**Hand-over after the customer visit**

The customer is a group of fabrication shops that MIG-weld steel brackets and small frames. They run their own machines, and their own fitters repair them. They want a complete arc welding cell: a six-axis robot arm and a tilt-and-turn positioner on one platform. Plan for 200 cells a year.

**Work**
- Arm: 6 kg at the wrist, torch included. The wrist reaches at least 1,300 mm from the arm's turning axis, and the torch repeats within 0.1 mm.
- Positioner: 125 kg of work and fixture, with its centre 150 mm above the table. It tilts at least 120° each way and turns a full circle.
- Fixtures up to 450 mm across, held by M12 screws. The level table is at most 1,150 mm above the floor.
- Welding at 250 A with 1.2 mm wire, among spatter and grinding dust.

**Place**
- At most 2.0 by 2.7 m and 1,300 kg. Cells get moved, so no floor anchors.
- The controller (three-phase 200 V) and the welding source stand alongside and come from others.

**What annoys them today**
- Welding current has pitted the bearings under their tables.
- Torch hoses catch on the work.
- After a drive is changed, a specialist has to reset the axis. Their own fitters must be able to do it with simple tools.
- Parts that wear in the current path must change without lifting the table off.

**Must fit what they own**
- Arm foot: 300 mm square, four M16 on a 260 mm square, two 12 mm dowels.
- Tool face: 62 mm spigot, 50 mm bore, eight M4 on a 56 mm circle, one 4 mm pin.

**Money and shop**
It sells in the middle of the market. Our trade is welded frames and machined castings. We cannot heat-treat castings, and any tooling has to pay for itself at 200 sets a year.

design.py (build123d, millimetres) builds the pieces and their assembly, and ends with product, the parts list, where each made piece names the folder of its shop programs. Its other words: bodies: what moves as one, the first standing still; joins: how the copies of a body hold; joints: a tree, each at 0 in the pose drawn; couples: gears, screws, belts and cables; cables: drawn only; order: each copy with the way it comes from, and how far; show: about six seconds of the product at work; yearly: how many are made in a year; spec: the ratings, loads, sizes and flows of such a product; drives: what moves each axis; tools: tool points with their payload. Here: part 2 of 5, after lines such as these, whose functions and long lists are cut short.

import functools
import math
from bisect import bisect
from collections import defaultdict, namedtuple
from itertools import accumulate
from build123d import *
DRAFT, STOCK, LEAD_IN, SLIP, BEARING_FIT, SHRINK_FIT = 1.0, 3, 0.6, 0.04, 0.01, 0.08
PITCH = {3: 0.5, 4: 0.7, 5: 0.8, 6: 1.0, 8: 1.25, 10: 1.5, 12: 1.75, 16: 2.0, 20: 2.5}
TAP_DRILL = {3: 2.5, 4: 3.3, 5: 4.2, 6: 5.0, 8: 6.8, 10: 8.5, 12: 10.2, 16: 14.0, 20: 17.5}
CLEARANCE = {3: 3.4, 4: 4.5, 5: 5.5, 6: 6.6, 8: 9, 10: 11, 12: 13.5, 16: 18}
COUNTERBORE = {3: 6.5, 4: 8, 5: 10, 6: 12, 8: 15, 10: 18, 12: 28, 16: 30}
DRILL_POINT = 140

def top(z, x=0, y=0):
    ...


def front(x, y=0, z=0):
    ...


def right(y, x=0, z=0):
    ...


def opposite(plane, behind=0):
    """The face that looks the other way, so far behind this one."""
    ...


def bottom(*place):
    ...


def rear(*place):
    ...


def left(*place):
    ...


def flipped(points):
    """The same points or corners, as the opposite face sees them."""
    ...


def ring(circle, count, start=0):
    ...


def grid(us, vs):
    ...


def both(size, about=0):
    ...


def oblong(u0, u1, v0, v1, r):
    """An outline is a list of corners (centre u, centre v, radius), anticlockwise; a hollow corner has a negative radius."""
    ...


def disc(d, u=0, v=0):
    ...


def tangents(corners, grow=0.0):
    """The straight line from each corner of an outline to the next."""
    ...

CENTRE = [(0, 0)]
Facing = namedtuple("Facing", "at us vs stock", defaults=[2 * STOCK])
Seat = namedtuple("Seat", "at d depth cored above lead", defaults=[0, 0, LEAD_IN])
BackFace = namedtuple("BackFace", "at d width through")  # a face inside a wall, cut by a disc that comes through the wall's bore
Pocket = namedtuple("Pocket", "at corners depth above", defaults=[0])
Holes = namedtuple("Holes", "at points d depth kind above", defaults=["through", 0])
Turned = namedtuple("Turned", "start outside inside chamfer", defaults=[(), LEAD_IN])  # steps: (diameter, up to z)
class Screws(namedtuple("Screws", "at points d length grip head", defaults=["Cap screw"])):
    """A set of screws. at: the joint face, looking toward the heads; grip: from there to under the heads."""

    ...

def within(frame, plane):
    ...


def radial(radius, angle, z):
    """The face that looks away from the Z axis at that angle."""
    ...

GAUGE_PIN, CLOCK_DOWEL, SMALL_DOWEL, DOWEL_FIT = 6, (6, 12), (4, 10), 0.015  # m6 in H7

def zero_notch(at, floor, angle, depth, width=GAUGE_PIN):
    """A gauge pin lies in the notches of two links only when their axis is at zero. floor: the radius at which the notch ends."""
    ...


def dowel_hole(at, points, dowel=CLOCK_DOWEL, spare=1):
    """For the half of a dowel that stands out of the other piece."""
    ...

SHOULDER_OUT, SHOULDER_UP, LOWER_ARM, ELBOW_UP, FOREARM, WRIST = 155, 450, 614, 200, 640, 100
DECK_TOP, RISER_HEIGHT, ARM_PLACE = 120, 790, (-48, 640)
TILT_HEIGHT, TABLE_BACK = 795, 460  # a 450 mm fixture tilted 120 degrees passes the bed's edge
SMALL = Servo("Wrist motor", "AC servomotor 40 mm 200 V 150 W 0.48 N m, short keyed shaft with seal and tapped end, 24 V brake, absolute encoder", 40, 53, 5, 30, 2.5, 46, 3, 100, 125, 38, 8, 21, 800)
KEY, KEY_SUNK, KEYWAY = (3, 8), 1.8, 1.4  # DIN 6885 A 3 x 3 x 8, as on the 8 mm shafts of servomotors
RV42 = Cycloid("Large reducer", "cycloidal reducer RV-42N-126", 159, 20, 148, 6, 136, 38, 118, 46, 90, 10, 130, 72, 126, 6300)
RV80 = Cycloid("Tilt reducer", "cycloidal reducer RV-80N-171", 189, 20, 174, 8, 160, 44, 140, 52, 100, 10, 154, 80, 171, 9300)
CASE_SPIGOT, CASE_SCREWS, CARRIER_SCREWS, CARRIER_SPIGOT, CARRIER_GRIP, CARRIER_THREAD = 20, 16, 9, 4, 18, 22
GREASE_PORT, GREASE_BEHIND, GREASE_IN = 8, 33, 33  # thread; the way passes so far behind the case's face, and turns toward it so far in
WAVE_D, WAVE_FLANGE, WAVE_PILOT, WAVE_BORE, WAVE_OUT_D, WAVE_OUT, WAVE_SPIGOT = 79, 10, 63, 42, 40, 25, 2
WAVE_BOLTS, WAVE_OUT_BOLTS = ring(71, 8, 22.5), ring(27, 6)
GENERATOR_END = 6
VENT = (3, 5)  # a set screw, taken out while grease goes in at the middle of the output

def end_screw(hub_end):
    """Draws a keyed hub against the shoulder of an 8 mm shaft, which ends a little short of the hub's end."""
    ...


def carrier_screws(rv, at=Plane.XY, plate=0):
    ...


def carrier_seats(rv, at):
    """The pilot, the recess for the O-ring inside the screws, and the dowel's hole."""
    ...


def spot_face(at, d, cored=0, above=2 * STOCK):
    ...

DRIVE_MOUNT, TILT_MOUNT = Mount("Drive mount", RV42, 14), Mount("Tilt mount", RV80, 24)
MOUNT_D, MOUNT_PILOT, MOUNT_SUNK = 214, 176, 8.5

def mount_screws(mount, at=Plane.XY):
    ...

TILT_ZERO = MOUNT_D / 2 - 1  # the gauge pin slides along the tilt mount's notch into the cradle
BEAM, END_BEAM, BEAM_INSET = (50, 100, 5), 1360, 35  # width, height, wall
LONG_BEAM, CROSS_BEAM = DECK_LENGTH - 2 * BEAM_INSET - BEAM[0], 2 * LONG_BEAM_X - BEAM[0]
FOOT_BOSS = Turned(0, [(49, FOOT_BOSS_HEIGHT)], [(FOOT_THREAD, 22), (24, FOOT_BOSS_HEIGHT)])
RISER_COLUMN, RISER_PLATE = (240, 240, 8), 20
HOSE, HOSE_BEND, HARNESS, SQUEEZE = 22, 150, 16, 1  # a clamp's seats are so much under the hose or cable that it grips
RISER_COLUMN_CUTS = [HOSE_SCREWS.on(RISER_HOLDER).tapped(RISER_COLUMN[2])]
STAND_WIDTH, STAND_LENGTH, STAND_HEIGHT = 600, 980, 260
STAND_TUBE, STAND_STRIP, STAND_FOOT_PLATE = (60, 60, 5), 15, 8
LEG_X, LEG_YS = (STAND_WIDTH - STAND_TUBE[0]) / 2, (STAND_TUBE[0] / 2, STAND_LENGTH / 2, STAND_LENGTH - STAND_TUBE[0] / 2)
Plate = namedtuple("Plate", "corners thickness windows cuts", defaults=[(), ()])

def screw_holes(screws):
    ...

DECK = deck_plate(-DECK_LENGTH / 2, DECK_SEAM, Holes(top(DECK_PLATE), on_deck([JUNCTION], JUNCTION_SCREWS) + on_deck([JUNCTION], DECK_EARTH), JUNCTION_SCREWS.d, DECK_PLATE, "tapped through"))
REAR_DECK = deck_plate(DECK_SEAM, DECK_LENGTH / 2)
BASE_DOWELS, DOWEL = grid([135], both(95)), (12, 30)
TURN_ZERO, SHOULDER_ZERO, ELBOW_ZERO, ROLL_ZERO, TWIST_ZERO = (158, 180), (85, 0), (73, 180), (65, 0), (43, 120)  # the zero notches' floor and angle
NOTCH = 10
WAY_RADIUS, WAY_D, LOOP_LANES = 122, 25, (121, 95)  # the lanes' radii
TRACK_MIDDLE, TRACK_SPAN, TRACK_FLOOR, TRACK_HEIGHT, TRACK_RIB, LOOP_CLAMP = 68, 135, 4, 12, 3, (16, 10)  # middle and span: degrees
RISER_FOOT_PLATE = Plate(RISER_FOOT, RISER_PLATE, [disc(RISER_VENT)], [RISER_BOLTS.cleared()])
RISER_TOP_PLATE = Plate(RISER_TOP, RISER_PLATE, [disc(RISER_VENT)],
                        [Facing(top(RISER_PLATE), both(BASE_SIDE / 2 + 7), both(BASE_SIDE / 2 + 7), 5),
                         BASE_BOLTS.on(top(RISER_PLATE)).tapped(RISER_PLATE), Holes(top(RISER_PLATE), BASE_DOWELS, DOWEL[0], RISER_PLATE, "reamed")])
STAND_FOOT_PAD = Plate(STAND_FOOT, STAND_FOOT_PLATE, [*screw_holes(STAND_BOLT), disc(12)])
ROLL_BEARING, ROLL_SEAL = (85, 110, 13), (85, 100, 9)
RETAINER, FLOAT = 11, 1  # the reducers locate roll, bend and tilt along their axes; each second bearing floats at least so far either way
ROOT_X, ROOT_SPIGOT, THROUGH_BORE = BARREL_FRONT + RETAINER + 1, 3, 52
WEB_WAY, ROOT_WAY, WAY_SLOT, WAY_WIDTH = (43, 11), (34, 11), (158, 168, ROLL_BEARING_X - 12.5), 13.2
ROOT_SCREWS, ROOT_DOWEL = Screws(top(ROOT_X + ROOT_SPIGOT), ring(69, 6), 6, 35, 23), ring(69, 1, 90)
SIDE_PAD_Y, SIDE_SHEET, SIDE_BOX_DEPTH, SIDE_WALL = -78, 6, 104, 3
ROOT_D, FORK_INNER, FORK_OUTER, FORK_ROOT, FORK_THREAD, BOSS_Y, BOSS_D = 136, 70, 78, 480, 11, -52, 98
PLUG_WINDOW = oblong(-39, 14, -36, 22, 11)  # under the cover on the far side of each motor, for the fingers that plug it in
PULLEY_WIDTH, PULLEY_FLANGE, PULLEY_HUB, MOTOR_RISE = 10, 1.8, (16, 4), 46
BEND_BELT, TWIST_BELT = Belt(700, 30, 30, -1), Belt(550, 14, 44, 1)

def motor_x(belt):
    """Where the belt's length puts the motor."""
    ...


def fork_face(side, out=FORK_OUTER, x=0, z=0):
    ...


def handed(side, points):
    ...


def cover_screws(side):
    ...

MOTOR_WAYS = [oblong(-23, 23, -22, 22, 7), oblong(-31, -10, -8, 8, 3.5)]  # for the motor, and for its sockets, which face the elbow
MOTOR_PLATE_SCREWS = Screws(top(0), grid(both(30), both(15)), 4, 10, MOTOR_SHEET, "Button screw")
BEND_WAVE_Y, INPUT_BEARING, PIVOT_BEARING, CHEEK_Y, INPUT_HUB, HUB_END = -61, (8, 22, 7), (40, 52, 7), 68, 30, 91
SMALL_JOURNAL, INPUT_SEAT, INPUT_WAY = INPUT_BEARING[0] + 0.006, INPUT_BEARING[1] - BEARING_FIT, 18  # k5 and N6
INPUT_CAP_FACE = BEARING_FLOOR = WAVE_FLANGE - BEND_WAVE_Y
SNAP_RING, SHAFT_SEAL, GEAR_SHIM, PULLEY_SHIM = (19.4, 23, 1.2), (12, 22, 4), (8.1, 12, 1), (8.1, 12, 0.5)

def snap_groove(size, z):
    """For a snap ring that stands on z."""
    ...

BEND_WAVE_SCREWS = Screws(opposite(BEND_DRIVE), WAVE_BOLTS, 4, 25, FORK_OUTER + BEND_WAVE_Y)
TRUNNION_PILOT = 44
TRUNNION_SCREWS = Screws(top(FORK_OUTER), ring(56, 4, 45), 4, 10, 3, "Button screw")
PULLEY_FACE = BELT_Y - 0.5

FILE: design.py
PULLEY_END, GEAR_END, COLLAR, SHAFT_SHORT = PULLEY_FACE + PULLEY_WIDTH + PULLEY_HUB[1], -BEND_WAVE_Y - GENERATOR_END, BEARING_FLOOR - 2, 0.3
SHAFT_END = PULLEY_END - SHAFT_SHORT
INPUT_SHAFT = Turned(GEAR_END + SHAFT_SHORT, [(SMALL.shaft - 0.02, COLLAR), (12, BEARING_FLOOR), (SMALL_JOURNAL, HUB_END - 0.5), (SMALL.shaft - 0.02, SHAFT_END)], chamfer=0.3)
GEAR_KEY_AT, PULLEY_KEY_AT = GEAR_END + 7, SHAFT_END - KEY[1] / 2


def keyseat(middle, open_end=0):
    return Pocket(front(SMALL.shaft / 2), [(0, v + more, KEY[0] / 2) for v, more in zip(both((KEY[1] - KEY[0]) / 2, middle), (0, open_end))], KEY_SUNK)


INPUT_SHAFT_CUTS = [keyseat(GEAR_KEY_AT), keyseat(PULLEY_KEY_AT, KEY[0]), end_screw(top(SHAFT_END)).tapped(), end_screw(bottom(INPUT_SHAFT.start)).tapped()]
BEND_ZERO = (38, 22)  # from the pivot: a 4 mm gauge pin passes the left leg into the wrist's cheek
BLANKING_PLUG = Turned(-7, [(SMALL_DOWEL[0] + 0.4, 0), (8, 2)])  # shuts that hole against fume, from under the cover


def fork_cuts(belt, other):
    face, motor, far_motor = fork_face(belt.side), *[fork_face(belt.side, FORK_OUTER, motor_x(each), MOTOR_RISE) for each in (belt, other)]
    return [Facing(face, (280, FOREARM + 60), both(90)), cover_screws(belt.side).on(face).tapped()._replace(depth=FORK_THREAD),
            *[Pocket(motor, way, FORK_OUTER - FORK_INNER + 1) for way in MOTOR_WAYS], MOTOR_PLATE_SCREWS.on(motor).tapped()._replace(depth=FORK_THREAD),
            Pocket(far_motor, handed(belt.side, PLUG_WINDOW), 26)]


ROOT_FACE = rear(ROOT_X + ROOT_SPIGOT)
FOREARM_CUTS = [
    *fork_cuts(BEND_BELT, TWIST_BELT), Seat(right(-FORK_OUTER, FOREARM), WAVE_D + 2, FORK_OUTER + BEND_WAVE_Y, lead=0),
    Seat(BEND_WAVE_SCREWS.at, WAVE_PILOT, BOSS_Y - BEND_WAVE_Y + 1), BEND_WAVE_SCREWS.tapped(BOSS_Y - BEND_WAVE_Y),
    *fork_cuts(TWIST_BELT, BEND_BELT), Seat(left(FORK_OUTER, FOREARM), TRUNNION_PILOT, FORK_OUTER - FORK_INNER + 1), TRUNNION_SCREWS.on(left(FORK_OUTER, FOREARM)).tapped(FORK_OUTER - FORK_INNER),
    Holes(left(FORK_OUTER, FOREARM), flipped([BEND_ZERO]), SMALL_DOWEL[0], FORK_OUTER - FORK_INNER, "reamed"),
    Facing(rear(ROOT_X), both(ROOT_D / 2 + 1), both(ROOT_D / 2 + 1)), Seat(rear(ROOT_X), ROLL_BEARING[0], ROOT_SPIGOT, THROUGH_BORE - 2), zero_notch(rear(ROOT_X), *ROLL_ZERO, NOTCH),
    BackFace(ROOT_FACE.offset(-ROOT_SCREWS.grip), 83, 6, THROUGH_BORE), ROOT_SCREWS.on(opposite(ROOT_FACE)).cleared(), dowel_hole(ROOT_FACE, flipped(ROOT_DOWEL)),
    Holes(ROOT_FACE, [(0, ROOT_WAY[0])], ROOT_WAY[1], ROOT_SCREWS.grip)]

# ---------------------------------------------------------------- Wrist

CHEEK_GAP, CHEEK_RIGHT, WRIST_D, WRIST_BACK, WRIST_FACE = 50, -50, 104, 48, 76
CHEEK = [(0, 0, 41), (WRIST_FACE + STOCK - 6, -15, 6), (WRIST_FACE + STOCK - 6, 15, 6)]
MODULE, PINION_TEETH, RING_TEETH, BACKLASH, GEAR_ROOM, GEAR_FLOOR = 1, 18, 72, 0.06, 78, 63
SIDE_SHAFT_Y, SIDE_BEARING, SIDE_BEARINGS = MODULE * (PINION_TEETH + RING_TEETH) / 2, (8, 19, 6), (29, 55)
MITRE_MODULE, MITRE_TEETH, MITRE_FACE, MITRE_HUB, MITRE_BACKLASH = 1.25, 20, 5, 16, 0.02  # a lapped pair, set to its backlash by the shim behind each gear
MITRE_FRONT, MITRE_BACK, MITRE_KEY_AT = (z - SIDE_SHAFT_Y for z in (GEAR_END, COLLAR - GEAR_SHIM[2], GEAR_KEY_AT))
FLANGE_BEARING, FLANGE_SEAL, FLANGE_BEARING_X = (60, 76, 8), (64, 74, 6), 80
BORE_SEAL, GUIDE_SEAT, GUIDE_FLANGE, PAD_SHANK = (55, 63, 5), 56, 3, 5
GUIDE_END = GEAR_FLOOR - BORE_SEAL[2]
HOSE_GUIDE = Turned(WRIST_BACK - 3, [(GUIDE_SEAT - 0.2, GUIDE_END - GUIDE_FLANGE), (BORE_SEAL[1] - 1, GUIDE_END)], [(50, GUIDE_END)], 1.2)
NOSE_FACE, SEAL_RING_FACE = FLANGE_BEARING_X + FLANGE_BEARING[2], WRIST - 5
NOSE = [(0, 0, WRIST_D / 2), (CHEEK_Y - 10, -11, 10), (CHEEK_Y - 10, 11, 10)]
NOSE_SCREWS = Screws(top(WRIST_FACE), ring(91, 6, 30), 4, 25, 15)
# The bearing's split outer ring stands proud of its seat by more than its width tolerance of 0.12, so that the seal ring's screws clamp it; a pilot centres the seal ring
BEARING_NIP, NOSE_PILOT, PILOT_HEIGHT, PILOT_PLAY = 0.2, 82, 2, 0.12
NOSE_TOP = NOSE_FACE - BEARING_NIP
NOSE_LAND = NOSE_TOP - PILOT_HEIGHT
NOSE_CUTS = [Seat(top(NOSE_TOP), FLANGE_BEARING[1] - BEARING_FIT, NOSE_TOP - FLANGE_BEARING_X, lead=0.4), Seat(top(FLANGE_BEARING_X), FLANGE_BEARING[1] - 5, FLANGE_BEARING_X - WRIST_FACE + 0.5, lead=0),
             Holes(top(NOSE_LAND), NOSE_SCREWS.points, CLEARANCE[4], NOSE_LAND - WRIST_FACE)]
NOSE_DOWELS = [(-45, 0), (CHEEK_Y - 9, 12)]
NOSE_CUTS += [Holes(top(NOSE_LAND), points, d, NOSE_LAND - WRIST_FACE, "reamed") for points, d in ((NOSE_DOWELS, SMALL_DOWEL[0]), ([(SIDE_SHAFT_Y, 0)], PAD_SHANK))]
SEAL_RING = Turned(NOSE_FACE - PILOT_HEIGHT, [(WRIST_D, SEAL_RING_FACE)], [(NOSE_PILOT, NOSE_FACE), (FLANGE_BEARING[1] - 5, SEAL_RING_FACE - FLANGE_SEAL[2]), (FLANGE_SEAL[1], SEAL_RING_FACE)], 0.3)
SEAL_RING_CUTS = [*NOSE_SCREWS._replace(at=top(SEAL_RING.start), grip=3 + PILOT_HEIGHT).sunk(4), zero_notch(top(SEAL_RING_FACE), *TWIST_ZERO, 4)]
CHEEK_SCREWS = Screws(left(BEND_WAVE_Y + WAVE_OUT), WAVE_OUT_BOLTS, 5, 12, 5)
END_PLUG = (40, 4)
TRUNNION_CUTS = [TRUNNION_SCREWS.cleared()]
# Grease goes in behind the mitre gears, through the side shaft's open bearings, and out beside the ring gear; the side shaft's end screw goes in by the inlet
WRIST_INLET, WRIST_VENT = rear(-39, SIDE_SHAFT_Y), right(-48, 68, 12)
VENT_PLUG = (12, 3, 4)  # collar, its height and key, as DIN 908: it lies sunk in the cheek
WRIST_CUTS = [
    Facing(left(CHEEK_Y), (-42, WRIST_FACE + 2 * STOCK), both(42)), Seat(left(CHEEK_Y), PIVOT_BEARING[1] - BEARING_FIT, PIVOT_BEARING[2]),
    Seat(left(CHEEK_Y - PIVOT_BEARING[2]), 49.5, CHEEK_Y - PIVOT_BEARING[2] - 30, lead=0), Seat(left(30), END_PLUG[0], 6, lead=0),
    Seat(left(-CHEEK_GAP / 2), 38, -CHEEK_GAP / 2 - BEND_WAVE_Y - WAVE_OUT - CHEEK_SCREWS.grip, above=1, lead=0),
    Pocket(right(CHEEK_RIGHT), oblong(-52, WRIST_BACK + 2, -52, 52, 11), 0, STOCK + 1), Seat(right(CHEEK_RIGHT), WAVE_PILOT + 3, BEND_WAVE_Y + WAVE_OUT - WAVE_SPIGOT - CHEEK_RIGHT, lead=0),
    Seat(right(BEND_WAVE_Y + WAVE_OUT - WAVE_SPIGOT), WAVE_OUT_D, WAVE_SPIGOT, lead=0.4), CHEEK_SCREWS.cleared(), Holes(opposite(CHEEK_SCREWS.at), CENTRE, GREASE_PORT, CHEEK_SCREWS.grip, "tapped through"),
    Facing(front(WRIST_FACE), (-WRIST_D / 2 - STOCK, CHEEK_Y + STOCK), both(WRIST_D / 2 + 1)), Seat(front(WRIST_FACE), GEAR_ROOM, WRIST_FACE - GEAR_FLOOR, CHEEK_GAP - 2, lead=0),
    Seat(front(GEAR_FLOOR), BORE_SEAL[1], BORE_SEAL[2] + GUIDE_FLANGE, CHEEK_GAP - 2), Seat(front(GUIDE_END - GUIDE_FLANGE), GUIDE_SEAT, GUIDE_END - GUIDE_FLANGE - HOSE_GUIDE.start + 0.5, CHEEK_GAP - 2, lead=0),
    Seat(front(WRIST_FACE, SIDE_SHAFT_Y), 23, WRIST_FACE - GEAR_FLOOR, lead=0), Seat(front(GEAR_FLOOR, SIDE_SHAFT_Y), SIDE_BEARING[1] - BEARING_FIT, GEAR_FLOOR - SIDE_BEARINGS[0], lead=0.4),
    Holes(front(SIDE_BEARINGS[0], SIDE_SHAFT_Y), CENTRE, 14, 7), NOSE_SCREWS.on(front(WRIST_FACE)).tapped(), Holes(front(WRIST_FACE), NOSE_DOWELS, SMALL_DOWEL[0], 5, "reamed blind"),
    dowel_hole(left(CHEEK_Y), flipped([BEND_ZERO]), SMALL_DOWEL),
    *[cut for port, seat, kind in ((WRIST_VENT, VENT_PLUG[0] + 1, "tapped"), (WRIST_INLET, 14.5, "tapped through"))
      for cut in (Holes(port.offset(1), CENTRE, seat, 1, "flat", 4), Holes(port, CENTRE, GREASE_PORT, 15, kind))]]
PINION_Z = (GEAR_FLOOR + 1, WRIST_FACE - 1.5)
RING_GEAR_Z, SCISSOR_Z = (PINION_Z[0], PINION_Z[1] - 4), (PINION_Z[1] - 4 + SLIP, PINION_Z[1])
PINION_SHAFT = Turned(MITRE_FRONT + SHAFT_SHORT, [(SMALL.shaft - 0.02, SIDE_BEARINGS[0] - 1), (SMALL_JOURNAL, SIDE_BEARINGS[1] + SIDE_BEARING[2]), (11, PINION_Z[0]), (MODULE * (PINION_TEETH + 2), PINION_Z[1])], chamfer=0.3)
PINION_SHAFT_CUTS = [keyseat(MITRE_KEY_AT), end_screw(bottom(PINION_SHAFT.start)).tapped()]
THRUST_PAD = Turned(PINION_Z[1] + 0.05, [(9, WRIST_FACE), (PAD_SHANK + 0.03, WRIST_FACE + 7)], chamfer=0.3)  # takes the mitre gears' thrust
BEARING_SPACER = Turned(SIDE_BEARINGS[0] + SIDE_BEARING[2], [(11, SIDE_BEARINGS[1])], [(8.2, SIDE_BEARINGS[1])], 0.2)
GEAR_SPACER = Turned(MITRE_BACK + GEAR_SHIM[2], [(11, SIDE_BEARINGS[0])], [(8.2, SIDE_BEARINGS[0])], 0.2)
# The scissor gear turns on the ring gear's hub. Springs lie half in each and twist them apart, so that the pinion's teeth are held from both sides
RING_BORE, RING_HUB, SCISSOR_COLLAR, SCISSOR_END = 56, 63, 69, FLANGE_BEARING_X - 0.1
RING_GEAR = Turned(RING_GEAR_Z[0], [(MODULE * (RING_TEETH + 2), RING_GEAR_Z[1]), (RING_HUB - 2 * SLIP, FLANGE_BEARING_X)], [(RING_BORE, FLANGE_BEARING_X)], 0.3)
SCISSOR_GEAR = Turned(SCISSOR_Z[0], [(MODULE * (RING_TEETH + 2), SCISSOR_Z[1]), (SCISSOR_COLLAR, SCISSOR_END)], [(RING_HUB, SCISSOR_END)], 0.3)
SCISSOR_SPRING = {"wire": 0.6, "outer": 3.2, "active_coils": 8, "free_length": 10.5, "fitted_length": 8.5, "ends": "closed"}
SCISSOR_SPRINGS, SPRING_RADIUS, SPRING_WINDOW, WINDOW_SHIFT = 6, 31.2, (4.4, 8.8, 3.8), 0.2  # window: width, length, depth
SCISSOR_TURN = math.degrees(2 * BACKLASH / (MODULE * RING_TEETH))
# For assembly, a pin through nose, scissor gear and hub holds the springs wound and the teeth in line; it is drawn once they mesh, and a set screw shuts its hole
LOCK_PIN, LOCK_ANGLE, LOCK_Z, MESH_TURN = 2, 255, FLANGE_BEARING_X - 1.8, 180 / RING_TEETH
RING_LOCK, SCISSOR_LOCK = (Holes(radial(d / 2, LOCK_ANGLE, LOCK_Z), CENTRE, LOCK_PIN, (d - bore) / 2 + 0.1) for d, bore in ((RING_HUB, RING_BORE), (SCISSOR_COLLAR, RING_HUB)))
LOCK_PORT = radial(WRIST_D / 2, LOCK_ANGLE + MESH_TURN, LOCK_Z)
NOSE_LOCK = [Holes(LOCK_PORT, CENTRE, VENT[0], VENT[1] + 1, "tapped"), Holes(LOCK_PORT.offset(-VENT[1] - 1), CENTRE, LOCK_PIN, 11)]


def spring_windows(way):
    """way: 1 in the gear that the springs push anticlockwise, -1 in the other."""
    width, length, depth = SPRING_WINDOW
    window = oblong(*both(width / 2, SPRING_RADIUS), *both(length / 2, -way * WINDOW_SHIFT), 0.8)
    return [Pocket(top(FLANGE_BEARING_X).rotated((0, 0, 360 * k / SCISSOR_SPRINGS)), window, depth) for k in range(SCISSOR_SPRINGS)]


# Tool face: 62 h6 spigot, 50 bore, 8 x M4 on 56, one 4 H7 pin hole
TOOL_SPIGOT, TOOL_BORE, TOOL_PIN = 62, 50, ring(56, 1)
TOOL_WASHER, ADAPTER_FLOOR = (4.3, 12, 1), 5
TOOL_SCREWS = Screws(top(WRIST), ring(56, 8, 22.5), 4, 12, ADAPTER_FLOOR + TOOL_WASHER[2])
TOOL_FLANGE = Turned(GUIDE_END + 0.6, [(BORE_SEAL[0], RING_GEAR_Z[0]), (RING_BORE + SHRINK_FIT, FLANGE_BEARING_X + 0.5), (FLANGE_BEARING[0] + BEARING_FIT, NOSE_FACE),
                                       (FLANGE_SEAL[0], SEAL_RING_FACE), (TOOL_SPIGOT - 0.02, WRIST)], [(TOOL_BORE, WRIST)], 0.3)
TOOL_FLANGE_CUTS = [TOOL_SCREWS.tapped(), Holes(top(WRIST), TOOL_PIN, SMALL_DOWEL[0], 6, "reamed blind")]

# ---------------------------------------------------------------- Torch, along the twist axis from the wrist centre

SENSOR_D, SENSOR_FROM, SENSOR_TO, HOLDER_FROM, HOLDER_TO, DRIVE_TO = 92, 113, 180, 206, 252, 385
SENSOR_NECK, SENSOR_BORE, SENSOR_PILOT, DRIVE_SHANK, DRIVE_D = 58, 30, 40, 30, 56
SENSOR_SCREWS = Screws(top(SENSOR_FROM), ring(77, 4, 45), 5, 20, 10)
HOLDER_SCREWS = Screws(top(HOLDER_FROM), ring(46, 4, 45), 5, 30, 22)
# The adapter is the insulating flange: its screws bear on wide washers, 3 mm under the sensor. The sensor is screwed tight on steel inserts, whose heads lie behind the laminate
INSERT_D, INSERT_HEAD, INSERT_SEAT, INSERT_END = 8, (11, 1.5), WRIST + 3.5, SENSOR_FROM - 0.05  # the laminate is preloaded until steel meets steel
ADAPTER_INSERT = Turned(INSERT_SEAT - INSERT_HEAD[1], [(INSERT_HEAD[0], INSERT_SEAT), (INSERT_D, INSERT_END)], [(SENSOR_SCREWS.d, INSERT_END)], 0.2)
TORCH_ADAPTER = Turned(WRIST - 4, [(SENSOR_D, SENSOR_FROM)], [(TOOL_SPIGOT, WRIST), (SENSOR_PILOT, SENSOR_FROM)], 0.4)
TORCH_ADAPTER_CUTS = [Holes(top(SENSOR_FROM), TOOL_SCREWS.points, TOOL_WASHER[1] + 0.5, SENSOR_FROM - WRIST - ADAPTER_FLOOR, "flat"),
                      Holes(top(WRIST + ADAPTER_FLOOR), TOOL_SCREWS.points, CLEARANCE[TOOL_SCREWS.d], ADAPTER_FLOOR),
                      Holes(bottom(TORCH_ADAPTER.start), SENSOR_SCREWS.points, INSERT_HEAD[0] + 0.5, INSERT_SEAT - TORCH_ADAPTER.start, "flat"),
                      Holes(bottom(INSERT_SEAT), SENSOR_SCREWS.points, INSERT_D, SENSOR_FROM - INSERT_SEAT, "reamed"),
                      Holes(top(SENSOR_FROM), TOOL_PIN, SMALL_DOWEL[0], SENSOR_FROM - WRIST, "reamed"), zero_notch(bottom(TORCH_ADAPTER.start), TWIST_ZERO[0], -TWIST_ZERO[1], 6)]
SENSOR = Turned(SENSOR_FROM - 3, [(SENSOR_PILOT - SLIP, SENSOR_FROM), (SENSOR_D, SENSOR_TO), (SENSOR_NECK - SLIP, HOLDER_FROM)], [(SENSOR_BORE, HOLDER_FROM)], 1)
TORCH_HOLDER = Turned(HOLDER_FROM - 2, [(74, HOLDER_TO)], [(SENSOR_NECK, HOLDER_FROM), (DRIVE_SHANK, HOLDER_TO)])
HOLDER_SET_ZS, SHANK_KEYWAY = (HOLDER_TO - 26, HOLDER_TO - 10), DRIVE_SHANK / 2 + 2.8  # the set screws face the key in the drive's shank
TORCH_HOLDER_CUTS = [*HOLDER_SCREWS.sunk(HOLDER_TO - HOLDER_FROM - HOLDER_SCREWS.grip), Holes(rear(-37), flipped(grid([0], HOLDER_SET_ZS)), 6, 23, "tapped through")]
POD_SCREWS = Screws(front(DRIVE_D / 2 - 5), grid([0], (HOLDER_TO + 16, DRIVE_TO - 46)), 4, 25, 18)
NECK_D, NECK_WALL, NECK_SOCKET, NECK_STRAIGHT, NECK_RADIUS, NECK_BEND, NECK_END = 16, 3, 30, 140, 80, 22, 34
# The neck's coupling: a spigot with an O-ring and a clocking pin, and a collar that the union nut presses on the drive's current block
SPIGOT_D, COLLAR_D, COLLAR_FROM, NECK_FROM, COUPLING_D, COUPLING_TO, GAS_BORE = 18, 25, 22, 27, 20, 43, 6
NECK_O_RING, NECK_GROOVE, NECK_PIN, NECK_PIN_AT = (15.5, 1.5), (6, 8), (3, 6), front(SPIGOT_D / 2, 0, 17)
NECK_COUPLING = Turned(1, [(SPIGOT_D - SLIP, COLLAR_FROM), (COLLAR_D, NECK_FROM), (COUPLING_D, COUPLING_TO)], [(GAS_BORE, NECK_FROM), (NECK_D + 0.1, COUPLING_TO)], 0.3)
NECK_COUPLING_CUTS = [dowel_hole(NECK_PIN_AT, CENTRE, NECK_PIN, 0)]
NUT_D, NUT_FLATS, NUT_THREAD, NUT_PITCH, NUT_FROM = 34, 32, 28, 1.5, 10
UNION_NUT = Turned(NUT_FROM, [(NUT_D, NECK_SOCKET)], [(NUT_THREAD, COLLAR_FROM + 2), (NUT_THREAD - NUT_PITCH, NECK_FROM), (COUPLING_D + 0.5, NECK_SOCKET)], 0.4)
UNION_NUT_CUTS = [Pocket(top(NECK_SOCKET).rotated((0, 0, turn)), oblong(NUT_FLATS / 2, NUT_FLATS / 2 + 10, -12, 12, 4.5), 10) for turn in (0, 180)]
BOOT_WALL, STRETCH = 1.5, 0.97  # the bores of boot and sleeve are 3 % under what they grip
TIP_THREAD, TIP_SEAT, WIRE_BORE, HOLDER_THREAD, NOZZLE_THREAD, FINE, SLEEVE = 6, 26, 1.4, 12, 18, 1, 2
TIP_HOLDER = Turned(-10, [(NECK_D - 2 * NECK_WALL - 0.1, 0), (HOLDER_THREAD, 14), (10, TIP_SEAT)], [(TAP_DRILL[TIP_THREAD], TIP_SEAT - 10), (TIP_THREAD, TIP_SEAT)], 0.3)
GAS_PORTS = [Holes(side(5, 0, 15.8), CENTRE, 2, 10) for side in (front, left)]
CONTACT_TIP = Turned(-8, [(TIP_THREAD, -2), (4.6, 0), (8, 20)], [(2.5, 11), (WIRE_BORE, 20)], 0.3)
INSULATOR = Turned(0, [(21, 3), (16.6, 5), (NOZZLE_THREAD, 14)], [(HOLDER_THREAD, 14)], 0.3)
NOZZLE_D, NOZZLE_BORE, NOZZLE_FROM, NOZZLE_TAPPED, NOZZLE_CONE, NOZZLE_TO, NOZZLE_TAPER = 21, NOZZLE_THREAD - FINE, 3, 13, 28, 47, 2.5

# ---------------------------------------------------------------- Positioner: origin on the deck under the front of the stand, Y along the tilt axis

BED_WIDTH, BED_TOP, BED_FOOT, BED_WALL, BED_RELIEF = 496, 380, 22, 11, (296, 22)
BED_WINDOW = oblong(-150, 150, 230, 700, 40)
BED_FIXTURE = grid(both(LEG_X + 8), (130, 370, 610, 850))  # holes by which the mill holds it
BED_BOLTS = Screws(top(STAND_HEIGHT), grid(both(LEG_X + 8), LEG_YS), 12, 35, BED_FOOT - 2, "Hex bolt")
STAND_TOP_STRIP = [Facing(top(STAND_STRIP / 2).rotated((0, 0, 90)), both(STAND_TUBE[0] / 2 + 1), both(STAND_LENGTH / 2 + 1), STOCK),
                   Holes(top(STAND_STRIP / 2), grid([y - STAND_LENGTH / 2 for y in LEG_YS], [8]), BED_BOLTS.d, STAND_STRIP, "tapped through")]
EYE_BOLTS, EYE = [(-216, 400), (216, 520)], (16, 27, 63, 35)  # DIN 580: thread, its length, eye outside and inside
HEADSTOCK_Y, HEADSTOCK_DEPTH, TAILSTOCK_Y, TAILSTOCK_DEPTH, TILT_CASE_Y = 160, 154, 760, 100, 264
HEADSTOCK = Plane((0, HEADSTOCK_Y, TILT_HEIGHT), (-1, 0, 0), (0, 1, 0))
TAILSTOCK = right(TAILSTOCK_Y, 0, TILT_HEIGHT)
TILT_DRIVE = HEADSTOCK.offset(TILT_CASE_Y - HEADSTOCK_Y)
SOLE, STOCK_CROWN, STOCK_RISE, STOCK_FOOT, STOCK_WALL, STOCK_LIP = BED_TOP - TILT_HEIGHT, 150, 15, 200, 10, 26
EAR_REACH, EAR_LENGTH, EAR_HEIGHT, STOCK_BOSS = 244, 64, 18, 222
STOCK_OUTLINE = [(0, STOCK_RISE, STOCK_CROWN), (4 - STOCK_FOOT, SOLE - 1, 4), (STOCK_FOOT - 4, SOLE - 1, 4)]
STOCK_BOLT_X = 226
STOCK_BOLTS = Screws(left(SOLE), grid(both(STOCK_BOLT_X), both(16, EAR_LENGTH / 2)), 12, 35, EAR_HEIGHT, "Hex bolt")
STOCK_DOWELS, STOCK_DOWEL, PULL_THREAD = grid(both(STOCK_BOLT_X), [EAR_LENGTH / 2]), (8, 32), (5, 8)  # ISO 8735, drawn from above by their threads
# The shims under the tailstock are chosen to bring its bore to the height of the headstock's; slots let them out sideways past the slackened bolts
SHIM_FROM, SHIM_SLOTS = STOCK_FOOT - 20, ((16, 13), (0, 9), (-16, 13))  # each slot's middle and width
TAIL_SHIM = Plate([*oblong(SHIM_FROM, EAR_REACH - 2, *both(EAR_LENGTH / 2 - 1), 2),
                   *[corner for v, width in SHIM_SLOTS for corner in ((SHIM_FROM + 2, v + width / 2 + 2, 2), (STOCK_BOLT_X, v, -width / 2), (SHIM_FROM + 2, v - width / 2 - 2, 2))]], 1)
STOCK_COVER_SHEET, ARCH = 3, (120, 80)
STOCK_COVER_SCREWS = Screws(top(0), [(side * (184 - 14 * k), SOLE + 24 + 125 * k) for side in (-1, 1) for k in range(4)], 6, 12, STOCK_COVER_SHEET)
STOCK_COVER = Plate([(0, STOCK_RISE, STOCK_CROWN - 2), (5 - STOCK_FOOT, SOLE + 4, 3), (-ARCH[0] / 2 - 3, SOLE + 4, 3), (0, SOLE + ARCH[1] - ARCH[0] / 2, -ARCH[0] / 2),
                     (ARCH[0] / 2 + 3, SOLE + 4, 3), (STOCK_FOOT - 5, SOLE + 4, 3)], STOCK_COVER_SHEET, screw_holes(STOCK_COVER_SCREWS))
TAIL_BEARING, TAIL_BOSS, TAIL_BOSS_D = (50, 90, 23), 70, 124


def stock_cuts(depth, shim=0):
    ears = [oblong(*sorted((side * (STOCK_FOOT + 6), side * (EAR_REACH + 14))), SOLE + EAR_HEIGHT, SOLE + EAR_HEIGHT + 18, 8.5) for side in (-1, 1)]
    return [Facing(bottom(-depth), both(STOCK_FOOT), (-STOCK_RISE - STOCK_CROWN, 6 - SOLE)), STOCK_COVER_SCREWS._replace(at=bottom(-depth), points=flipped(STOCK_COVER_SCREWS.points)).tapped(),
            *[Pocket(top(0), ear, EAR_LENGTH + 1) for ear in ears], Facing(right(SOLE + shim), both(EAR_REACH + 1), (-depth - 1, 20)), STOCK_BOLTS.cleared(),
            Holes(right(SOLE), flipped(STOCK_DOWELS), STOCK_DOWEL[0], EAR_HEIGHT, "reamed")]


HEADSTOCK_MOUNT = top(TILT_CASE_Y - HEADSTOCK_Y)
FLANK_LEAN = math.degrees(math.acos(tangents(STOCK_OUTLINE)[-1][1][0] / STOCK_CROWN))
FLANK_HOLE = Holes(Plane(Pos(0, STOCK_RISE) * Rot(0, 0, FLANK_LEAN) * Pos(STOCK_CROWN, 0) * Rot(0, 90 + DRAFT, 0) * Pos(40, -36)), CENTRE, GREASE_PORT, STOCK_WALL + 6, "tapped through")  # plugged

HEADSTOCK_CUTS = [*stock_cuts(HEADSTOCK_DEPTH), Facing(HEADSTOCK_MOUNT.offset(-TILT_MOUNT.flange), both(STOCK_BOSS / 2), both(STOCK_BOSS / 2)),
                  Seat(HEADSTOCK_MOUNT.offset(-TILT_MOUNT.flange), MOUNT_PILOT, 40, MOUNT_PILOT - 8), mount_screws(TILT_MOUNT, HEADSTOCK_MOUNT).tapped()]
TAILSTOCK_CUTS = [*stock_cuts(TAILSTOCK_DEPTH, TAIL_SHIM.thickness), Facing(top(TAIL_BOSS), both(TAIL_BOSS_D / 2), both(TAIL_BOSS_D / 2)),
                  Seat(top(TAIL_BOSS), TAIL_BEARING[1] + SLIP / 2, TAIL_BEARING[2] + FLOAT, TAIL_BEARING[1] - 12)]
BED_CUTS = [*[Facing(bottom(STAND_HEIGHT), (side * (BED_RELIEF[0] / 2 - 6), side * (STAND_WIDTH / 2 + 6)), (-STAND_LENGTH - 1, 1)) for side in (-1, 1)], BED_BOLTS.cleared(2),
            Holes(bottom(STAND_HEIGHT), flipped(BED_FIXTURE), 7, BED_FOOT),
            Facing(top(BED_TOP), both(BED_WIDTH / 2), (0, STAND_LENGTH)), BED_BOLTS.sunk(2)[0], Holes(top(BED_TOP), EYE_BOLTS, EYE[0], EYE[1] + 4, "tapped"),
            *[cut for sole in (within(stock, STOCK_BOLTS.at) for stock in (HEADSTOCK, TAILSTOCK)) for cut in (STOCK_BOLTS.on(sole).tapped(), dowel_hole(sole, STOCK_DOWELS, STOCK_DOWEL, 0))]]

# Cradle and table have their origin where the tilt axis meets the table's
CRADLE_WIDTH, CRADLE_UNDER, CRADLE_TOP, CRADLE_WALL, CRADLE_CORNER = 400, -74, 109, 12, 90
CRADLE_DRIVE = Plane((0, TILT_CASE_Y - TABLE_BACK, 0), HEADSTOCK.x_dir, HEADSTOCK.z_dir)
CRADLE_FRONT = TILT_CASE_Y - TABLE_BACK + RV80.out - CARRIER_SPIGOT
CRADLE_REAR, CRADLE_END = -CRADLE_FRONT, CARRIER_SPIGOT + CARRIER_GRIP
CRADLE_OUTLINE = oblong(*both(CRADLE_WIDTH / 2), CRADLE_FRONT - 5.5, CRADLE_REAR + 5.5, CRADLE_CORNER)
TABLE_D, TABLE_SKIRT, HUB_TOP, TABLE_WEB, FACEPLATE_THICKNESS = 540, 118, 160, 12, 22
TABLE_DRIVE = top(HUB_TOP - CARRIER_GRIP - RV42.out)
TAIL_FACE, TAIL_PILOT = left(CRADLE_REAR), 104
TAIL_SCREWS = Screws(top(0), ring(122, 6), 8, 25, 12)
TAIL_SHOULDER = TAILSTOCK_Y - TAIL_BOSS - TABLE_BACK - CRADLE_REAR
TAIL_END, TAIL_BORE = TAIL_SHOULDER + TAIL_BEARING[2] + 2, 38
TAIL_TRUNNION = Turned(-5, [(TAIL_PILOT - 3 * SLIP, 0), (138, TAIL_SCREWS.grip), (58, TAIL_SHOULDER), (TAIL_BEARING[0] + BEARING_FIT, TAIL_END)], [(TAIL_BORE, TAIL_END)], 1)
HUB_UNDER, SLIP_RING_SHEET, BRUSH_RADIUS = HUB_TOP - CARRIER_GRIP - CARRIER_SPIGOT, 4, 156
# Faceplate and slip ring are insulated from hub and gearing: the plate lies on a laminate sheet, and the ring hangs from it on copper posts that pass the hub in air
# The posts are pressed into the plate. The ring is in two halves, which come off from below and leave between cradle and skirt
TABLE_SHEET, RING_GAP, POST_D, POST_SUNK = 2, 3, 15, 8
FACEPLATE_UNDER, RING_TOP = HUB_TOP + TABLE_SHEET, HUB_UNDER - RING_GAP
RING_POST = Turned(0, [(POST_D + DOWEL_FIT, FACEPLATE_UNDER - RING_TOP + POST_SUNK)], chamfer=0.3)
SLIP_RING_SCREWS = Screws(bottom(RING_TOP - FACEPLATE_UNDER), ring(256, 6, 15), 6, 12, SLIP_RING_SHEET)
POSTS = flipped(SLIP_RING_SCREWS.points)
SLIP_RING_D = 2 * BRUSH_RADIUS + 36
OTHER_HALF = [(u, v, 0.5) for u, v in ring(800, 4, 225)[:3]]  # parts the ring midway between screws, with 1 mm between the halves
SLIP_RING = Plate(disc(SLIP_RING_D), SLIP_RING_SHEET, [disc(236), *screw_holes(SLIP_RING_SCREWS), OTHER_HALF], [Facing(top(SLIP_RING_SHEET), both(SLIP_RING_D / 2 + 1), both(SLIP_RING_D / 2 + 1), 1)])
BRUSH_SEATS = [within(top(CRADLE_TOP).rotated((0, 0, angle)), top(0, BRUSH_RADIUS)) for angle in (0, -26)]
BRUSH_D, BRUSH_LENGTH, BRUSH_SOCKET, BRAID = 32, 30, 42, 8
BRUSH_SPRING = {"wire": 1.8, "outer": 28, "active_coils": 5, "free_length": 46, "fitted_length": 22, "ends": "closed"}
BRUSH_FOOT = RING_TOP - SLIP_RING_SHEET - BRUSH_LENGTH - CRADLE_TOP
SPRING_FOOT = BRUSH_FOOT - BRUSH_SPRING["fitted_length"]
# The spring stands on a circlip and a support ring whose bore passes the braid's 14 mm lug, so that a brush is changed whole from under the cradle
SPRING_SEAT, BRUSH_CLIP = (22, BRUSH_D - 0.2, 2), (27, 33.7, 1.2)  # DIN 988 S 22 x 32 x 2, DIN 472 32 x 1.2
CLIP_FOOT = SPRING_FOOT - SPRING_SEAT[2] - BRUSH_CLIP[2]
CLIP_GROOVE = snap_groove(BRUSH_CLIP, CLIP_FOOT)
BRUSH_SCREWS = Screws(top(0), grid([0], both(27)), 4, 12, 5)
BRUSH_HOLDER = Turned(SPRING_FOOT - 9, [(BRUSH_SOCKET - 0.1, 0), (64, BRUSH_SCREWS.grip), (BRUSH_SOCKET, 17)], [(BRUSH_D, 17)])
BRUSH = Turned(0, [(BRUSH_D - 0.1, BRUSH_LENGTH)], [(BRAID, 12), (0, BRUSH_LENGTH)])
RETURN_BLOCK, RETURN_BLOCK_AT = (34, 44, 30), (146, 64)  # joins the brushes' braids to the return cable
RETURN_BLOCK_SCREWS = Screws(top(0), grid(both(23), [0]), 4, 12, 4)
TABLE_ZERO = ring(400, 1, 32)  # a gauge pin passes faceplate and hub into the cradle
END_WALL, SCREW_ROOM, SCREW_ROOM_STEP = CRADLE_FRONT + CRADLE_END, 117, 12
CRADLE_CUTS = [
    Facing(top(CRADLE_TOP), both(CRADLE_WIDTH / 2 + 6), (CRADLE_FRONT - 6, CRADLE_REAR + 6)),
    Seat(top(CRADLE_TOP), MOUNT_D + 4, CRADLE_TOP - TABLE_DRIVE.origin.Z + DRIVE_MOUNT.flange, MOUNT_PILOT - 8, lead=0),
    Seat(TABLE_DRIVE.offset(-DRIVE_MOUNT.flange), MOUNT_PILOT, 28, MOUNT_PILOT - 8), mount_screws(DRIVE_MOUNT, TABLE_DRIVE).tapped(),
    *[cut for seat in BRUSH_SEATS for cut in (Seat(seat, BRUSH_SOCKET, CRADLE_WALL + 1), BRUSH_SCREWS.on(seat).tapped(CRADLE_WALL))],
    RETURN_BLOCK_SCREWS.on(top(CRADLE_TOP, *RETURN_BLOCK_AT)).tapped(CRADLE_WALL), dowel_hole(top(CRADLE_TOP), TABLE_ZERO),
    Holes(top(CRADLE_TOP), POSTS[3:4], COUNTERBORE[SLIP_RING_SCREWS.d], CRADLE_WALL + 1),  # the slip ring's screws are turned over this hole, one by one
    Pocket(bottom(CRADLE_UNDER), flipped(oblong(-69, 69, END_WALL - 0.5, END_WALL + 24, 11)), SCREW_ROOM_STEP, 1),
    Pocket(bottom(CRADLE_UNDER + SCREW_ROOM_STEP), flipped(oblong(-68, 68, END_WALL, END_WALL + 23, 10.5)), SCREW_ROOM + 0.5),
    Facing(right(CRADLE_FRONT), both(CRADLE_WIDTH / 2 - 50), (CRADLE_UNDER - 1, CRADLE_TOP + 1)), *carrier_seats(RV80, CRADLE_DRIVE), carrier_screws(RV80, CRADLE_DRIVE).cleared(),
    dowel_hole(opposite(CRADLE_DRIVE.offset(RV80.out - CARRIER_SPIGOT)), [(TILT_ZERO, 0)]), Holes(opposite(CRADLE_DRIVE.offset(RV80.out)), CENTRE, GREASE_PORT, CARRIER_GRIP, "tapped through"),
    Facing(TAIL_FACE, both(CRADLE_WIDTH / 2 - 50), (-CRADLE_TOP - 1, 1 - CRADLE_UNDER)), Seat(TAIL_FACE, TAIL_PILOT, CRADLE_END + STOCK), TAIL_SCREWS.on(TAIL_FACE).tapped()]
TABLE_WASHER, BUSH_SEAT, BUSH_HOLE, BUSH_FLANGE = (10.5, 30, 2.5), 5, 13.5, 32
TABLE_BUSH = Turned(0.5 - TABLE_SHEET, [(BUSH_HOLE - 0.5, BUSH_SEAT), (BUSH_FLANGE, BUSH_SEAT + TABLE_SHEET)], [(TABLE_WASHER[0], BUSH_SEAT + TABLE_SHEET)], 0.3)
FACEPLATE_SCREWS = Screws(top(-TABLE_SHEET), ring(496, 8, 22.5), 10, 30, BUSH_SEAT + 2 * TABLE_SHEET + TABLE_WASHER[2])
FACEPLATE_DOWELS, CLAMP_CIRCLES, TENON_SLOT = ring(500, 2), (200, 320, 440), (14, 8, 85, 220)  # slot: width, depth, from and to radius
CENTRING_BORE, FACEPLATE_STOCK = 120, 1.5
TABLE_CAP, BOLT_CAP = (CENTRING_BORE, 12), (BUSH_FLANGE + 2, 10)  # keep spatter and fixtures off the screws that reach the hub
TABLE_INSULATOR = Plate(disc(TABLE_D), TABLE_SHEET, [disc(d, *at) for d, points in (
    (CENTRING_BORE - 8, CENTRE), (BUSH_HOLE, FACEPLATE_SCREWS.points), (DOWEL[0] + 0.5, FACEPLATE_DOWELS), (POST_D + 0.5, POSTS), (GAUGE_PIN + 1, TABLE_ZERO)) for at in points])
FACEPLATE = Plate(disc(TABLE_D), FACEPLATE_THICKNESS, [disc(CENTRING_BORE - 2 * STOCK)], [
    *[Facing(face, both(TABLE_D / 2 + 6), both(TABLE_D / 2 + 1), FACEPLATE_STOCK) for face in (bottom(0), top(FACEPLATE_THICKNESS))],
    Seat(top(FACEPLATE_THICKNESS), CENTRING_BORE, FACEPLATE_THICKNESS + 0.5, CENTRING_BORE - 2 * STOCK),
    Holes(top(FACEPLATE_THICKNESS), FACEPLATE_SCREWS.points, BOLT_CAP[0], FACEPLATE_THICKNESS - BUSH_SEAT, "flat"), Holes(top(BUSH_SEAT), FACEPLATE_SCREWS.points, BUSH_HOLE, BUSH_SEAT),
    Holes(bottom(0), SLIP_RING_SCREWS.points, POST_D, POST_SUNK, "reamed blind"), dowel_hole(bottom(0), FACEPLATE_DOWELS, DOWEL, 0.5 - TABLE_SHEET),
    Holes(top(FACEPLATE_THICKNESS), [p for d in CLAMP_CIRCLES for p in ring(d, 4, 45)], 12, FACEPLATE_THICKNESS, "tapped through"), Holes(top(FACEPLATE_THICKNESS), TABLE_ZERO, GAUGE_PIN + 1, FACEPLATE_THICKNESS),
    *[Pocket(top(FACEPLATE_THICKNESS), [(*a, TENON_SLOT[0] / 2), (*b, TENON_SLOT[0] / 2)], TENON_SLOT[1]) for a, b in zip(ring(2 * TENON_SLOT[2], 4), ring(2 * TENON_SLOT[3], 4))]])
TABLE_HUB_CUTS = [Facing(top(HUB_TOP), both(TABLE_D / 2 + 6), both(TABLE_D / 2 + 1)), FACEPLATE_SCREWS.on(top(HUB_TOP)).tapped(),
                  Holes(top(HUB_TOP), FACEPLATE_DOWELS, DOWEL[0], DOWEL[1] / 2, "reamed blind"), Holes(top(HUB_TOP), CENTRE, GREASE_PORT, CARRIER_GRIP + CARRIER_SPIGOT + STOCK, "tapped through"),
                  Holes(top(HUB_TOP), carrier_screws(RV42).points, CLEARANCE[RV42.out_screw], CARRIER_GRIP + CARRIER_SPIGOT + STOCK),
                  Holes(top(HUB_TOP), TABLE_ZERO, GAUGE_PIN, TABLE_WEB, "reamed"), Holes(top(HUB_TOP), POSTS, POST_D + 2 * RING_GAP, HUB_TOP - HUB_UNDER + STOCK),
                  spot_face(bottom(HUB_UNDER), 2 * BRUSH_RADIUS + 44), *carrier_seats(RV42, TABLE_DRIVE)]


# Split rubber bushes that line the cables' holes, and grip them at the ends of the rolling loops: bore, outside, length
BUSHES = {"Harness bush": (15.4, WAY_D + 1, 20), "Lead bush": (9.4, WAY_D + 1, 20), "Anchor bush": (9.4, HARNESS, LOOP_CLAMP[0]), "Crank bush": (9, WEB_WAY[1] + 0.6, 10),
          "Port bush": (22, 35.5, SIDE_SHEET), "Trunnion bush": (34, TAIL_BORE + 0.6, 20)}


# ---------------------------------------------------------------- Lofted bodies

def cross_section(x, y0, y1, z0, z1, n, mid, slope, side):
    """The outline across X at x: y0 to y1 wide at height mid, z0 to z1 high. n: 2 an ellipse, 3 full, 6 nearly square; (above, below) if they differ. Both halves lean in from mid by slope, the draft."""
    y, half, edges = (y0 + y1) / 2, (y1 - y0) / 2, []
    for high, power in zip((z1 - mid, z0 - mid), n if isinstance(n, tuple) else (n, n)):
        if abs(high) < 1e-6:
            edges.append(Edge.make_line((x, y1, mid), (x, y0, mid)))
            continue
        lean = min(slope * abs(high), 0.6 * half)
        turns = [k * math.pi / 400 for k in range(401)]
        rise = [abs(math.sin(t)) ** (2 / power) if 0 < k < 400 else 0 for k, t in enumerate(turns)]
        fine = [Vector(x, y + (half - lean * r) * math.copysign(abs(math.cos(t)) ** (2 / power), math.cos(t)), mid + high * r) for t, r in zip(turns, rise)]
        run = [0, *accumulate((b - a).length for a, b in zip(fine, fine[1:]))]
        spots = [(bisect(run, s := run[-1] * k / 12) - 1, s) for k in range(1, 12)]
        points = [fine[0], *(fine[i] + (fine[i + 1] - fine[i]) * ((s - run[i]) / (run[i + 1] - run[i])) for i, s in spots), fine[-1]]
        ways = [Vector(0, -lean, way * high).normalized() * (run[-1] / 12) for way in (1, -1)]
        edges.append(Edge.make_spline(points, ways, parameters=list(range(13)), scale=False))
    return Wire([edges[side < 0], Edge.make_line((x, y0, mid), (x, y1, mid))] if side else edges)


def rounded(s, depth, how):
    """Rows that close the end s over depth: a "dome", a barrel about "y" or "z" (which narrows at its tip, for draft), or "flat" with an edge of that radius."""
    x, y0, y1, z0, z1, n, mid = s
    y, out = (y0 + y1) / 2, []
    for f in (0.12, 0.2, 0.3, 0.4, 0.5, 0.6, 0.7, 0.8, 0.87, 0.93, 0.97, 0.99, 1):
        fy, fz = {"dome": (f, f), "y": (1, f), "z": (f, 1 - (1 - f) ** 4 * 1.3), "flat": (1, 1)}[how]
        edge = abs(depth) * (1 - f) * (how == "flat")
        out.append((x + depth * (1 - math.sqrt(1 - f * f)), y + (y0 - y) * fy + edge, y + (y1 - y) * fy - edge, mid + (z0 - mid) * fz + edge, mid + (z1 - mid) * fz - edge, n, mid))
    return out


def even(rows):
    """Rows at even steps, on curves that pass through the given ones and never overshoot them: a loft through uneven sections bulges."""
    flat = [(*r[:5], *(r[5] if isinstance(r[5], tuple) else (r[5], r[5])), r[6]) for r in rows]
    steps = [math.hypot(b[0] - a[0], max(abs(v - u) for u, v in zip(a[1:5], b[1:5]))) for a, b in zip(flat, flat[1:])]
    rates = [[(v - u) / h for u, v in zip(a, b)] for a, b, h in zip(flat, flat[1:], steps)]
    slopes = [rates[0], *([2 * p * q / (p + q) if p * q > 0 else 0 for p, q in zip(a, b)] for a, b in zip(rates, rates[1:])), rates[-1]]
    out, count = [], min(max(round(sum(steps) / 15), 20), 40)
    for i in range(count):
        s, k = i * sum(steps) / (count - 1), 0
        while k < len(steps) - 1 and s > steps[k]:
            s, k = s - steps[k], k + 1
        t, h = s / steps[k], steps[k]
        r = [(1 + 2 * t) * (1 - t) ** 2 * a + t * (1 - t) ** 2 * h * p + t * t * (3 - 2 * t) * b + t * t * (t - 1) * h * q for a, b, p, q in zip(flat[k], flat[k + 1], slopes[k], slopes[k + 1])]
        out.append((*r[:5], (r[5], r[6]), r[7]))
    return out


def laid(rows, wall, start, end, past):
    rows = [(*r[:5], r[5] if len(r) > 5 else 2.5, r[6] if len(r) > 6 else (r[3] + r[4]) / 2) for r in rows]
    if wall:
        slope = lambda k, i: (rows[min(k + 1, len(rows) - 1)][i] - rows[max(k - 1, 0)][i]) / (rows[min(k + 1, len(rows) - 1)][0] - rows[max(k - 1, 0)][0])
        rows = [(r[0], *(r[i] + wall * math.hypot(1, slope(k, i)) * (1 if i % 2 else -1) for i in range(1, 5)), *r[5:]) for k, r in enumerate(rows)]
    for way, how in ((1, start), (-1, end)):
        first, rest = (rows[0], rows[1:]) if way > 0 else (rows[-1], rows[-2::-1])
        first = (first[0] + way * (wall if how else -past * bool(wall)), *first[1:])
        rows = ((rounded(first, way * max(how[0] - wall, 1), how[1]) if how else [first]) + rest)[::way]
    return even(rows)


def body(rows, wall=0.0, start=None, end=None, side=0, past=1.0, draft=1.5, at=Plane.XY):
    """A smooth solid along X through rows (x, y0, y1, z0, z1, n, mid); n and mid may be left off; mid = z0 (a flat bottom) is for solid bodies with square or dome ends only.
    start, end: (depth, "dome", "y", "z" or "flat") closes that end inside the first or last x, round or with an edge radius, and the next row lies further in than depth; None cuts it square and leaves it open.
    With wall: the room inside, which runs past an open end. side: 1 or -1 gives only what lies above or below mid; a room then reaches 1 past it, so that a half shell is the one less the other. at: where X, Y and Z lie."""
    rows = [(*r[:6], r[6] - side * bool(wall)) for r in laid(rows, wall, start, end, past)]
    near = [(rows[max(k - 1, 0)], rows[min(k + 1, len(rows) - 1)]) for k in range(len(rows))]
    steep = [min(math.hypot(1, max(abs(b[1] - a[1]), abs(b[2] - a[2])) / (b[0] - a[0])), 4) for a, b in near]
    return Solid.make_loft([at * cross_section(*r, math.tan(math.radians(draft)) * s, side) for r, s in zip(rows, steep)])


# ---------------------------------------------------------------- Sketches and features that the pieces share

def outline(corners, at=Plane.XY, grow=0.0):
    with BuildSketch(at) as sketch:
        if len(corners) == 1:
            with Locations(corners[0][:2]):
                Circle(corners[0][2] + grow)
        else:
            with BuildLine():
                sides = [Line(*ends) for ends in tangents(corners, grow)]
                for side, following in zip(sides, [*sides[1:], sides[0]]):
                    TangentArc(side @ 1, following @ 0, tangent=side % 1)
            make_face()
    return sketch.sketch.face()


def prism(corners, at, z0, z1, mode=Mode.ADD, grow=0.0):
    return extrude(outline(corners, at.offset(z0), grow), z1 - z0, dir=at.z_dir, mode=mode)


def drafted(corners, at, z0, z1, parting, edges=(0, 0), grow=0.0):
    """A block from z0 to z1 that narrows away from the parting; edges: the radius round each end."""
    levels = [z0, parting, z1] if z0 < parting < z1 else [z0, z1]
    with BuildPart() as block:
        loft([outline(corners, at.offset(z), grow - abs(z - parting) * math.tan(math.radians(DRAFT))) for z in levels], ruled=True)
        for end, radius in zip((0, -1), edges):
            if radius:
                fillet(block.faces().sort_by(Axis(at.origin, at.z_dir))[end].edges(), radius)
    return block.part


def spun(profile, at=Plane.XY):
    """A profile of (radius, z) or (radius, z, corner radius), revolved about the plane's normal."""
    with BuildPart() as round_part:
        with BuildSketch(Plane(at.origin, at.y_dir, at.x_dir)) as sketch:
            Polygon(*[point[:2] for point in profile], align=None)
            for r, z, corner in (point for point in profile if len(point) == 3):
                fillet(sketch.vertices().sort_by_distance((r, z, 0))[0], corner)
        revolve(axis=Axis(at.origin, at.z_dir))
    return round_part.part


def contour(turned, inner=False):
    """The outside or the bore of a turned piece as (radius, z), with a chamfer on every edge that stands out."""
    steps, into = (turned.inside or [(0, turned.outside[-1][1])], 1) if inner else (turned.outside, -1)
    points, start = [], turned.start
    for k, (d, end) in enumerate(steps):
        for z, way, beside in ((start, 1, k - 1), (end, -1, k + 1)):
            drop = into * (steps[beside][0] - d) / 2 if 0 <= beside < len(steps) else math.inf
            size = turned.chamfer if d and drop > turned.chamfer else 0
            points += [(d / 2 + into * size, z), (d / 2, z + way * size)][::way] if size else [(d / 2, z)]
        start = end
    return points


def stepped(turned):
    return spun(contour(turned) + contour(turned, True)[::-1])


def drill_point(d):
    return d / 2 / math.tan(math.radians(DRILL_POINT / 2))


def pilot_drill(holes):
    """Diameter and full depth of the drill that goes before a tap or reamer in a blind hole."""
    if holes.kind.startswith("tapped"):
        return TAP_DRILL[holes.d], holes.depth + 2 * PITCH[holes.d]
    return holes.d - 0.2, holes.depth + 1


def removed(cut):
    """The room that a machined feature leaves."""
    if isinstance(cut, Facing):
        return [cut.at * Solid.make_box(abs(cut.us[1] - cut.us[0]), cut.vs[1] - cut.vs[0], cut.stock, top(0, min(cut.us), cut.vs[0]))]
    if isinstance(cut, Pocket):
        return [prism(cut.corners, cut.at, -cut.depth, cut.above, Mode.PRIVATE)]
    if isinstance(cut, BackFace):
        return [prism(disc(cut.d), cut.at, -cut.width, 0, Mode.PRIVATE)]
    r = cut.d / 2
    floor, mouth = [(0, -cut.depth), (r, -cut.depth)], [(r, cut.above), (0, cut.above)]
    if isinstance(cut, Seat):
        return [spun(floor + ([(r, -cut.lead), (r + cut.lead, 0), (0, 0)] if cut.lead else mouth), cut.at)]
    if cut.kind in ("tapped", "reamed blind"):
        d, depth = pilot_drill(cut)
        floor = [(0, -depth - drill_point(d)), (d / 2, -depth), (d / 2, -cut.depth), (r, -cut.depth)]
    hole = spun(floor + mouth)
    return [cut.at.location * Pos(*point) * hole for point in cut.points]


def machine(cuts):
    for cut in cuts:
        add(removed(cut), mode=Mode.SUBTRACT)


def keyway(width, reach, z0, z1):
    """Cuts a keyway toward +X, to so far from the axis."""
    with Locations((0, 0, z0)):
        Box(reach, width, z1 - z0, align=(Align.MIN, Align.CENTER, Align.MIN), mode=Mode.SUBTRACT)


def small_keyway(z0, z1):
    keyway(KEY[0], SMALL.shaft / 2 + KEYWAY, z0, z1)


def flared_seat(d, at, z0, z1):
    """The room for a hose or cable in a clamp or guide."""
    seat = d / 2
    return spun([(0, z0), (seat + 1, z0), (seat, z0 + 3), (seat, z1 - 3), (seat + 1, z1), (0, z1)], at)


def turned_piece(turned, cuts=()):
    with BuildPart() as piece:
        add(stepped(turned))
        machine(cuts)
    return piece.part


def plate_piece(plate):
    with BuildPart() as piece:
        prism(plate.corners, Plane.XY, 0, plate.thickness)
        for window in plate.windows:
            prism(window, Plane.XY, 0, plate.thickness, Mode.SUBTRACT)
        machine(plate.cuts)
    return piece.part


def cast_piece(outside, rooms, cuts):
    with BuildPart() as piece:
        add(outside)
        add(rooms, mode=Mode.SUBTRACT)
        machine(cuts)
    return piece.part


def coil_spring(size):
    with BuildPart() as spring:
        with BuildSketch():
            Circle(size["outer"] / 2)
            Circle(size["outer"] / 2 - size["wire"], mode=Mode.SUBTRACT)
        extrude(amount=size["fitted_length"])
    return spring.part


def box_tube(size, length):
    width, height, wall = size
    with BuildPart() as tube:
        with BuildSketch(Plane.YZ):
            RectangleRounded(width, height, 1.5 * wall)
            RectangleRounded(width - 2 * wall, height - 2 * wall, 0.5 * wall, mode=Mode.SUBTRACT)
        extrude(amount=length / 2, both=True)
    return tube.part


def involute_flank(module, teeth, radii, backlash):
    """(radius, half the tooth's angle) up a 20 degree involute."""
    pitch, pressure = module * teeth / 2, math.radians(20)
    unrolled = [math.acos(min(1, pitch * math.cos(pressure) / r)) for r in radii]
    return [(r, (math.pi * module / 2 - backlash) / (2 * pitch) + math.tan(pressure) - pressure - math.tan(a) + a) for r, a in zip(radii, unrolled)]


def tooth_gaps(teeth, z):
    """The gaps of a spur gear that has a tooth on +X."""
    pitch = MODULE * teeth / 2
    root, base = pitch - 1.25 * MODULE, max(pitch * math.cos(math.radians(20)), pitch - MODULE)
    radii = [root, *(base + (pitch + 1.2 * MODULE - base) * (k / 4) ** 1.5 for k in range(5))]
    flank = [(r * math.cos(math.pi / teeth - a), r * math.sin(math.pi / teeth - a)) for r, a in involute_flank(MODULE, teeth, radii, BACKLASH)]
    with BuildSketch() as gap:
        with BuildLine():
            Line(*flank[:2])
            Spline(*flank[1:])
            mirror(about=Plane.XZ)
            for u, v in (flank[0], flank[-1]):
                Line((u, v), (u, -v))
        make_face()
    with BuildSketch(top(z)) as gaps:
        with PolarLocations(0, teeth, 180 / teeth):
            add(gap.sketch)
    return gaps.sketch


# ---------------------------------------------------------------- Platform, riser and stand

def make_deck():
    return plate_piece(DECK)


def make_rear_deck():
    return plate_piece(REAR_DECK)


def make_end_beam():
    return box_tube(BEAM, END_BEAM)


def make_long_beam():
    return box_tube(BEAM, LONG_BEAM)


def make_cross_beam():
    return box_tube(BEAM, CROSS_BEAM)


def make_foot_boss():
    return turned_piece(FOOT_BOSS)


def make_riser_foot():
    return plate_piece(RISER_FOOT_PLATE)


def make_riser_column():
    with BuildPart() as column:
        add(box_tube(RISER_COLUMN, RISER_HEIGHT - 2 * RISER_PLATE))
        machine(RISER_COLUMN_CUTS)
    return column.part


def make_riser_top():
    return plate_piece(RISER_TOP_PLATE)


def make_stand_foot():
    return plate_piece(STAND_FOOT_PAD)
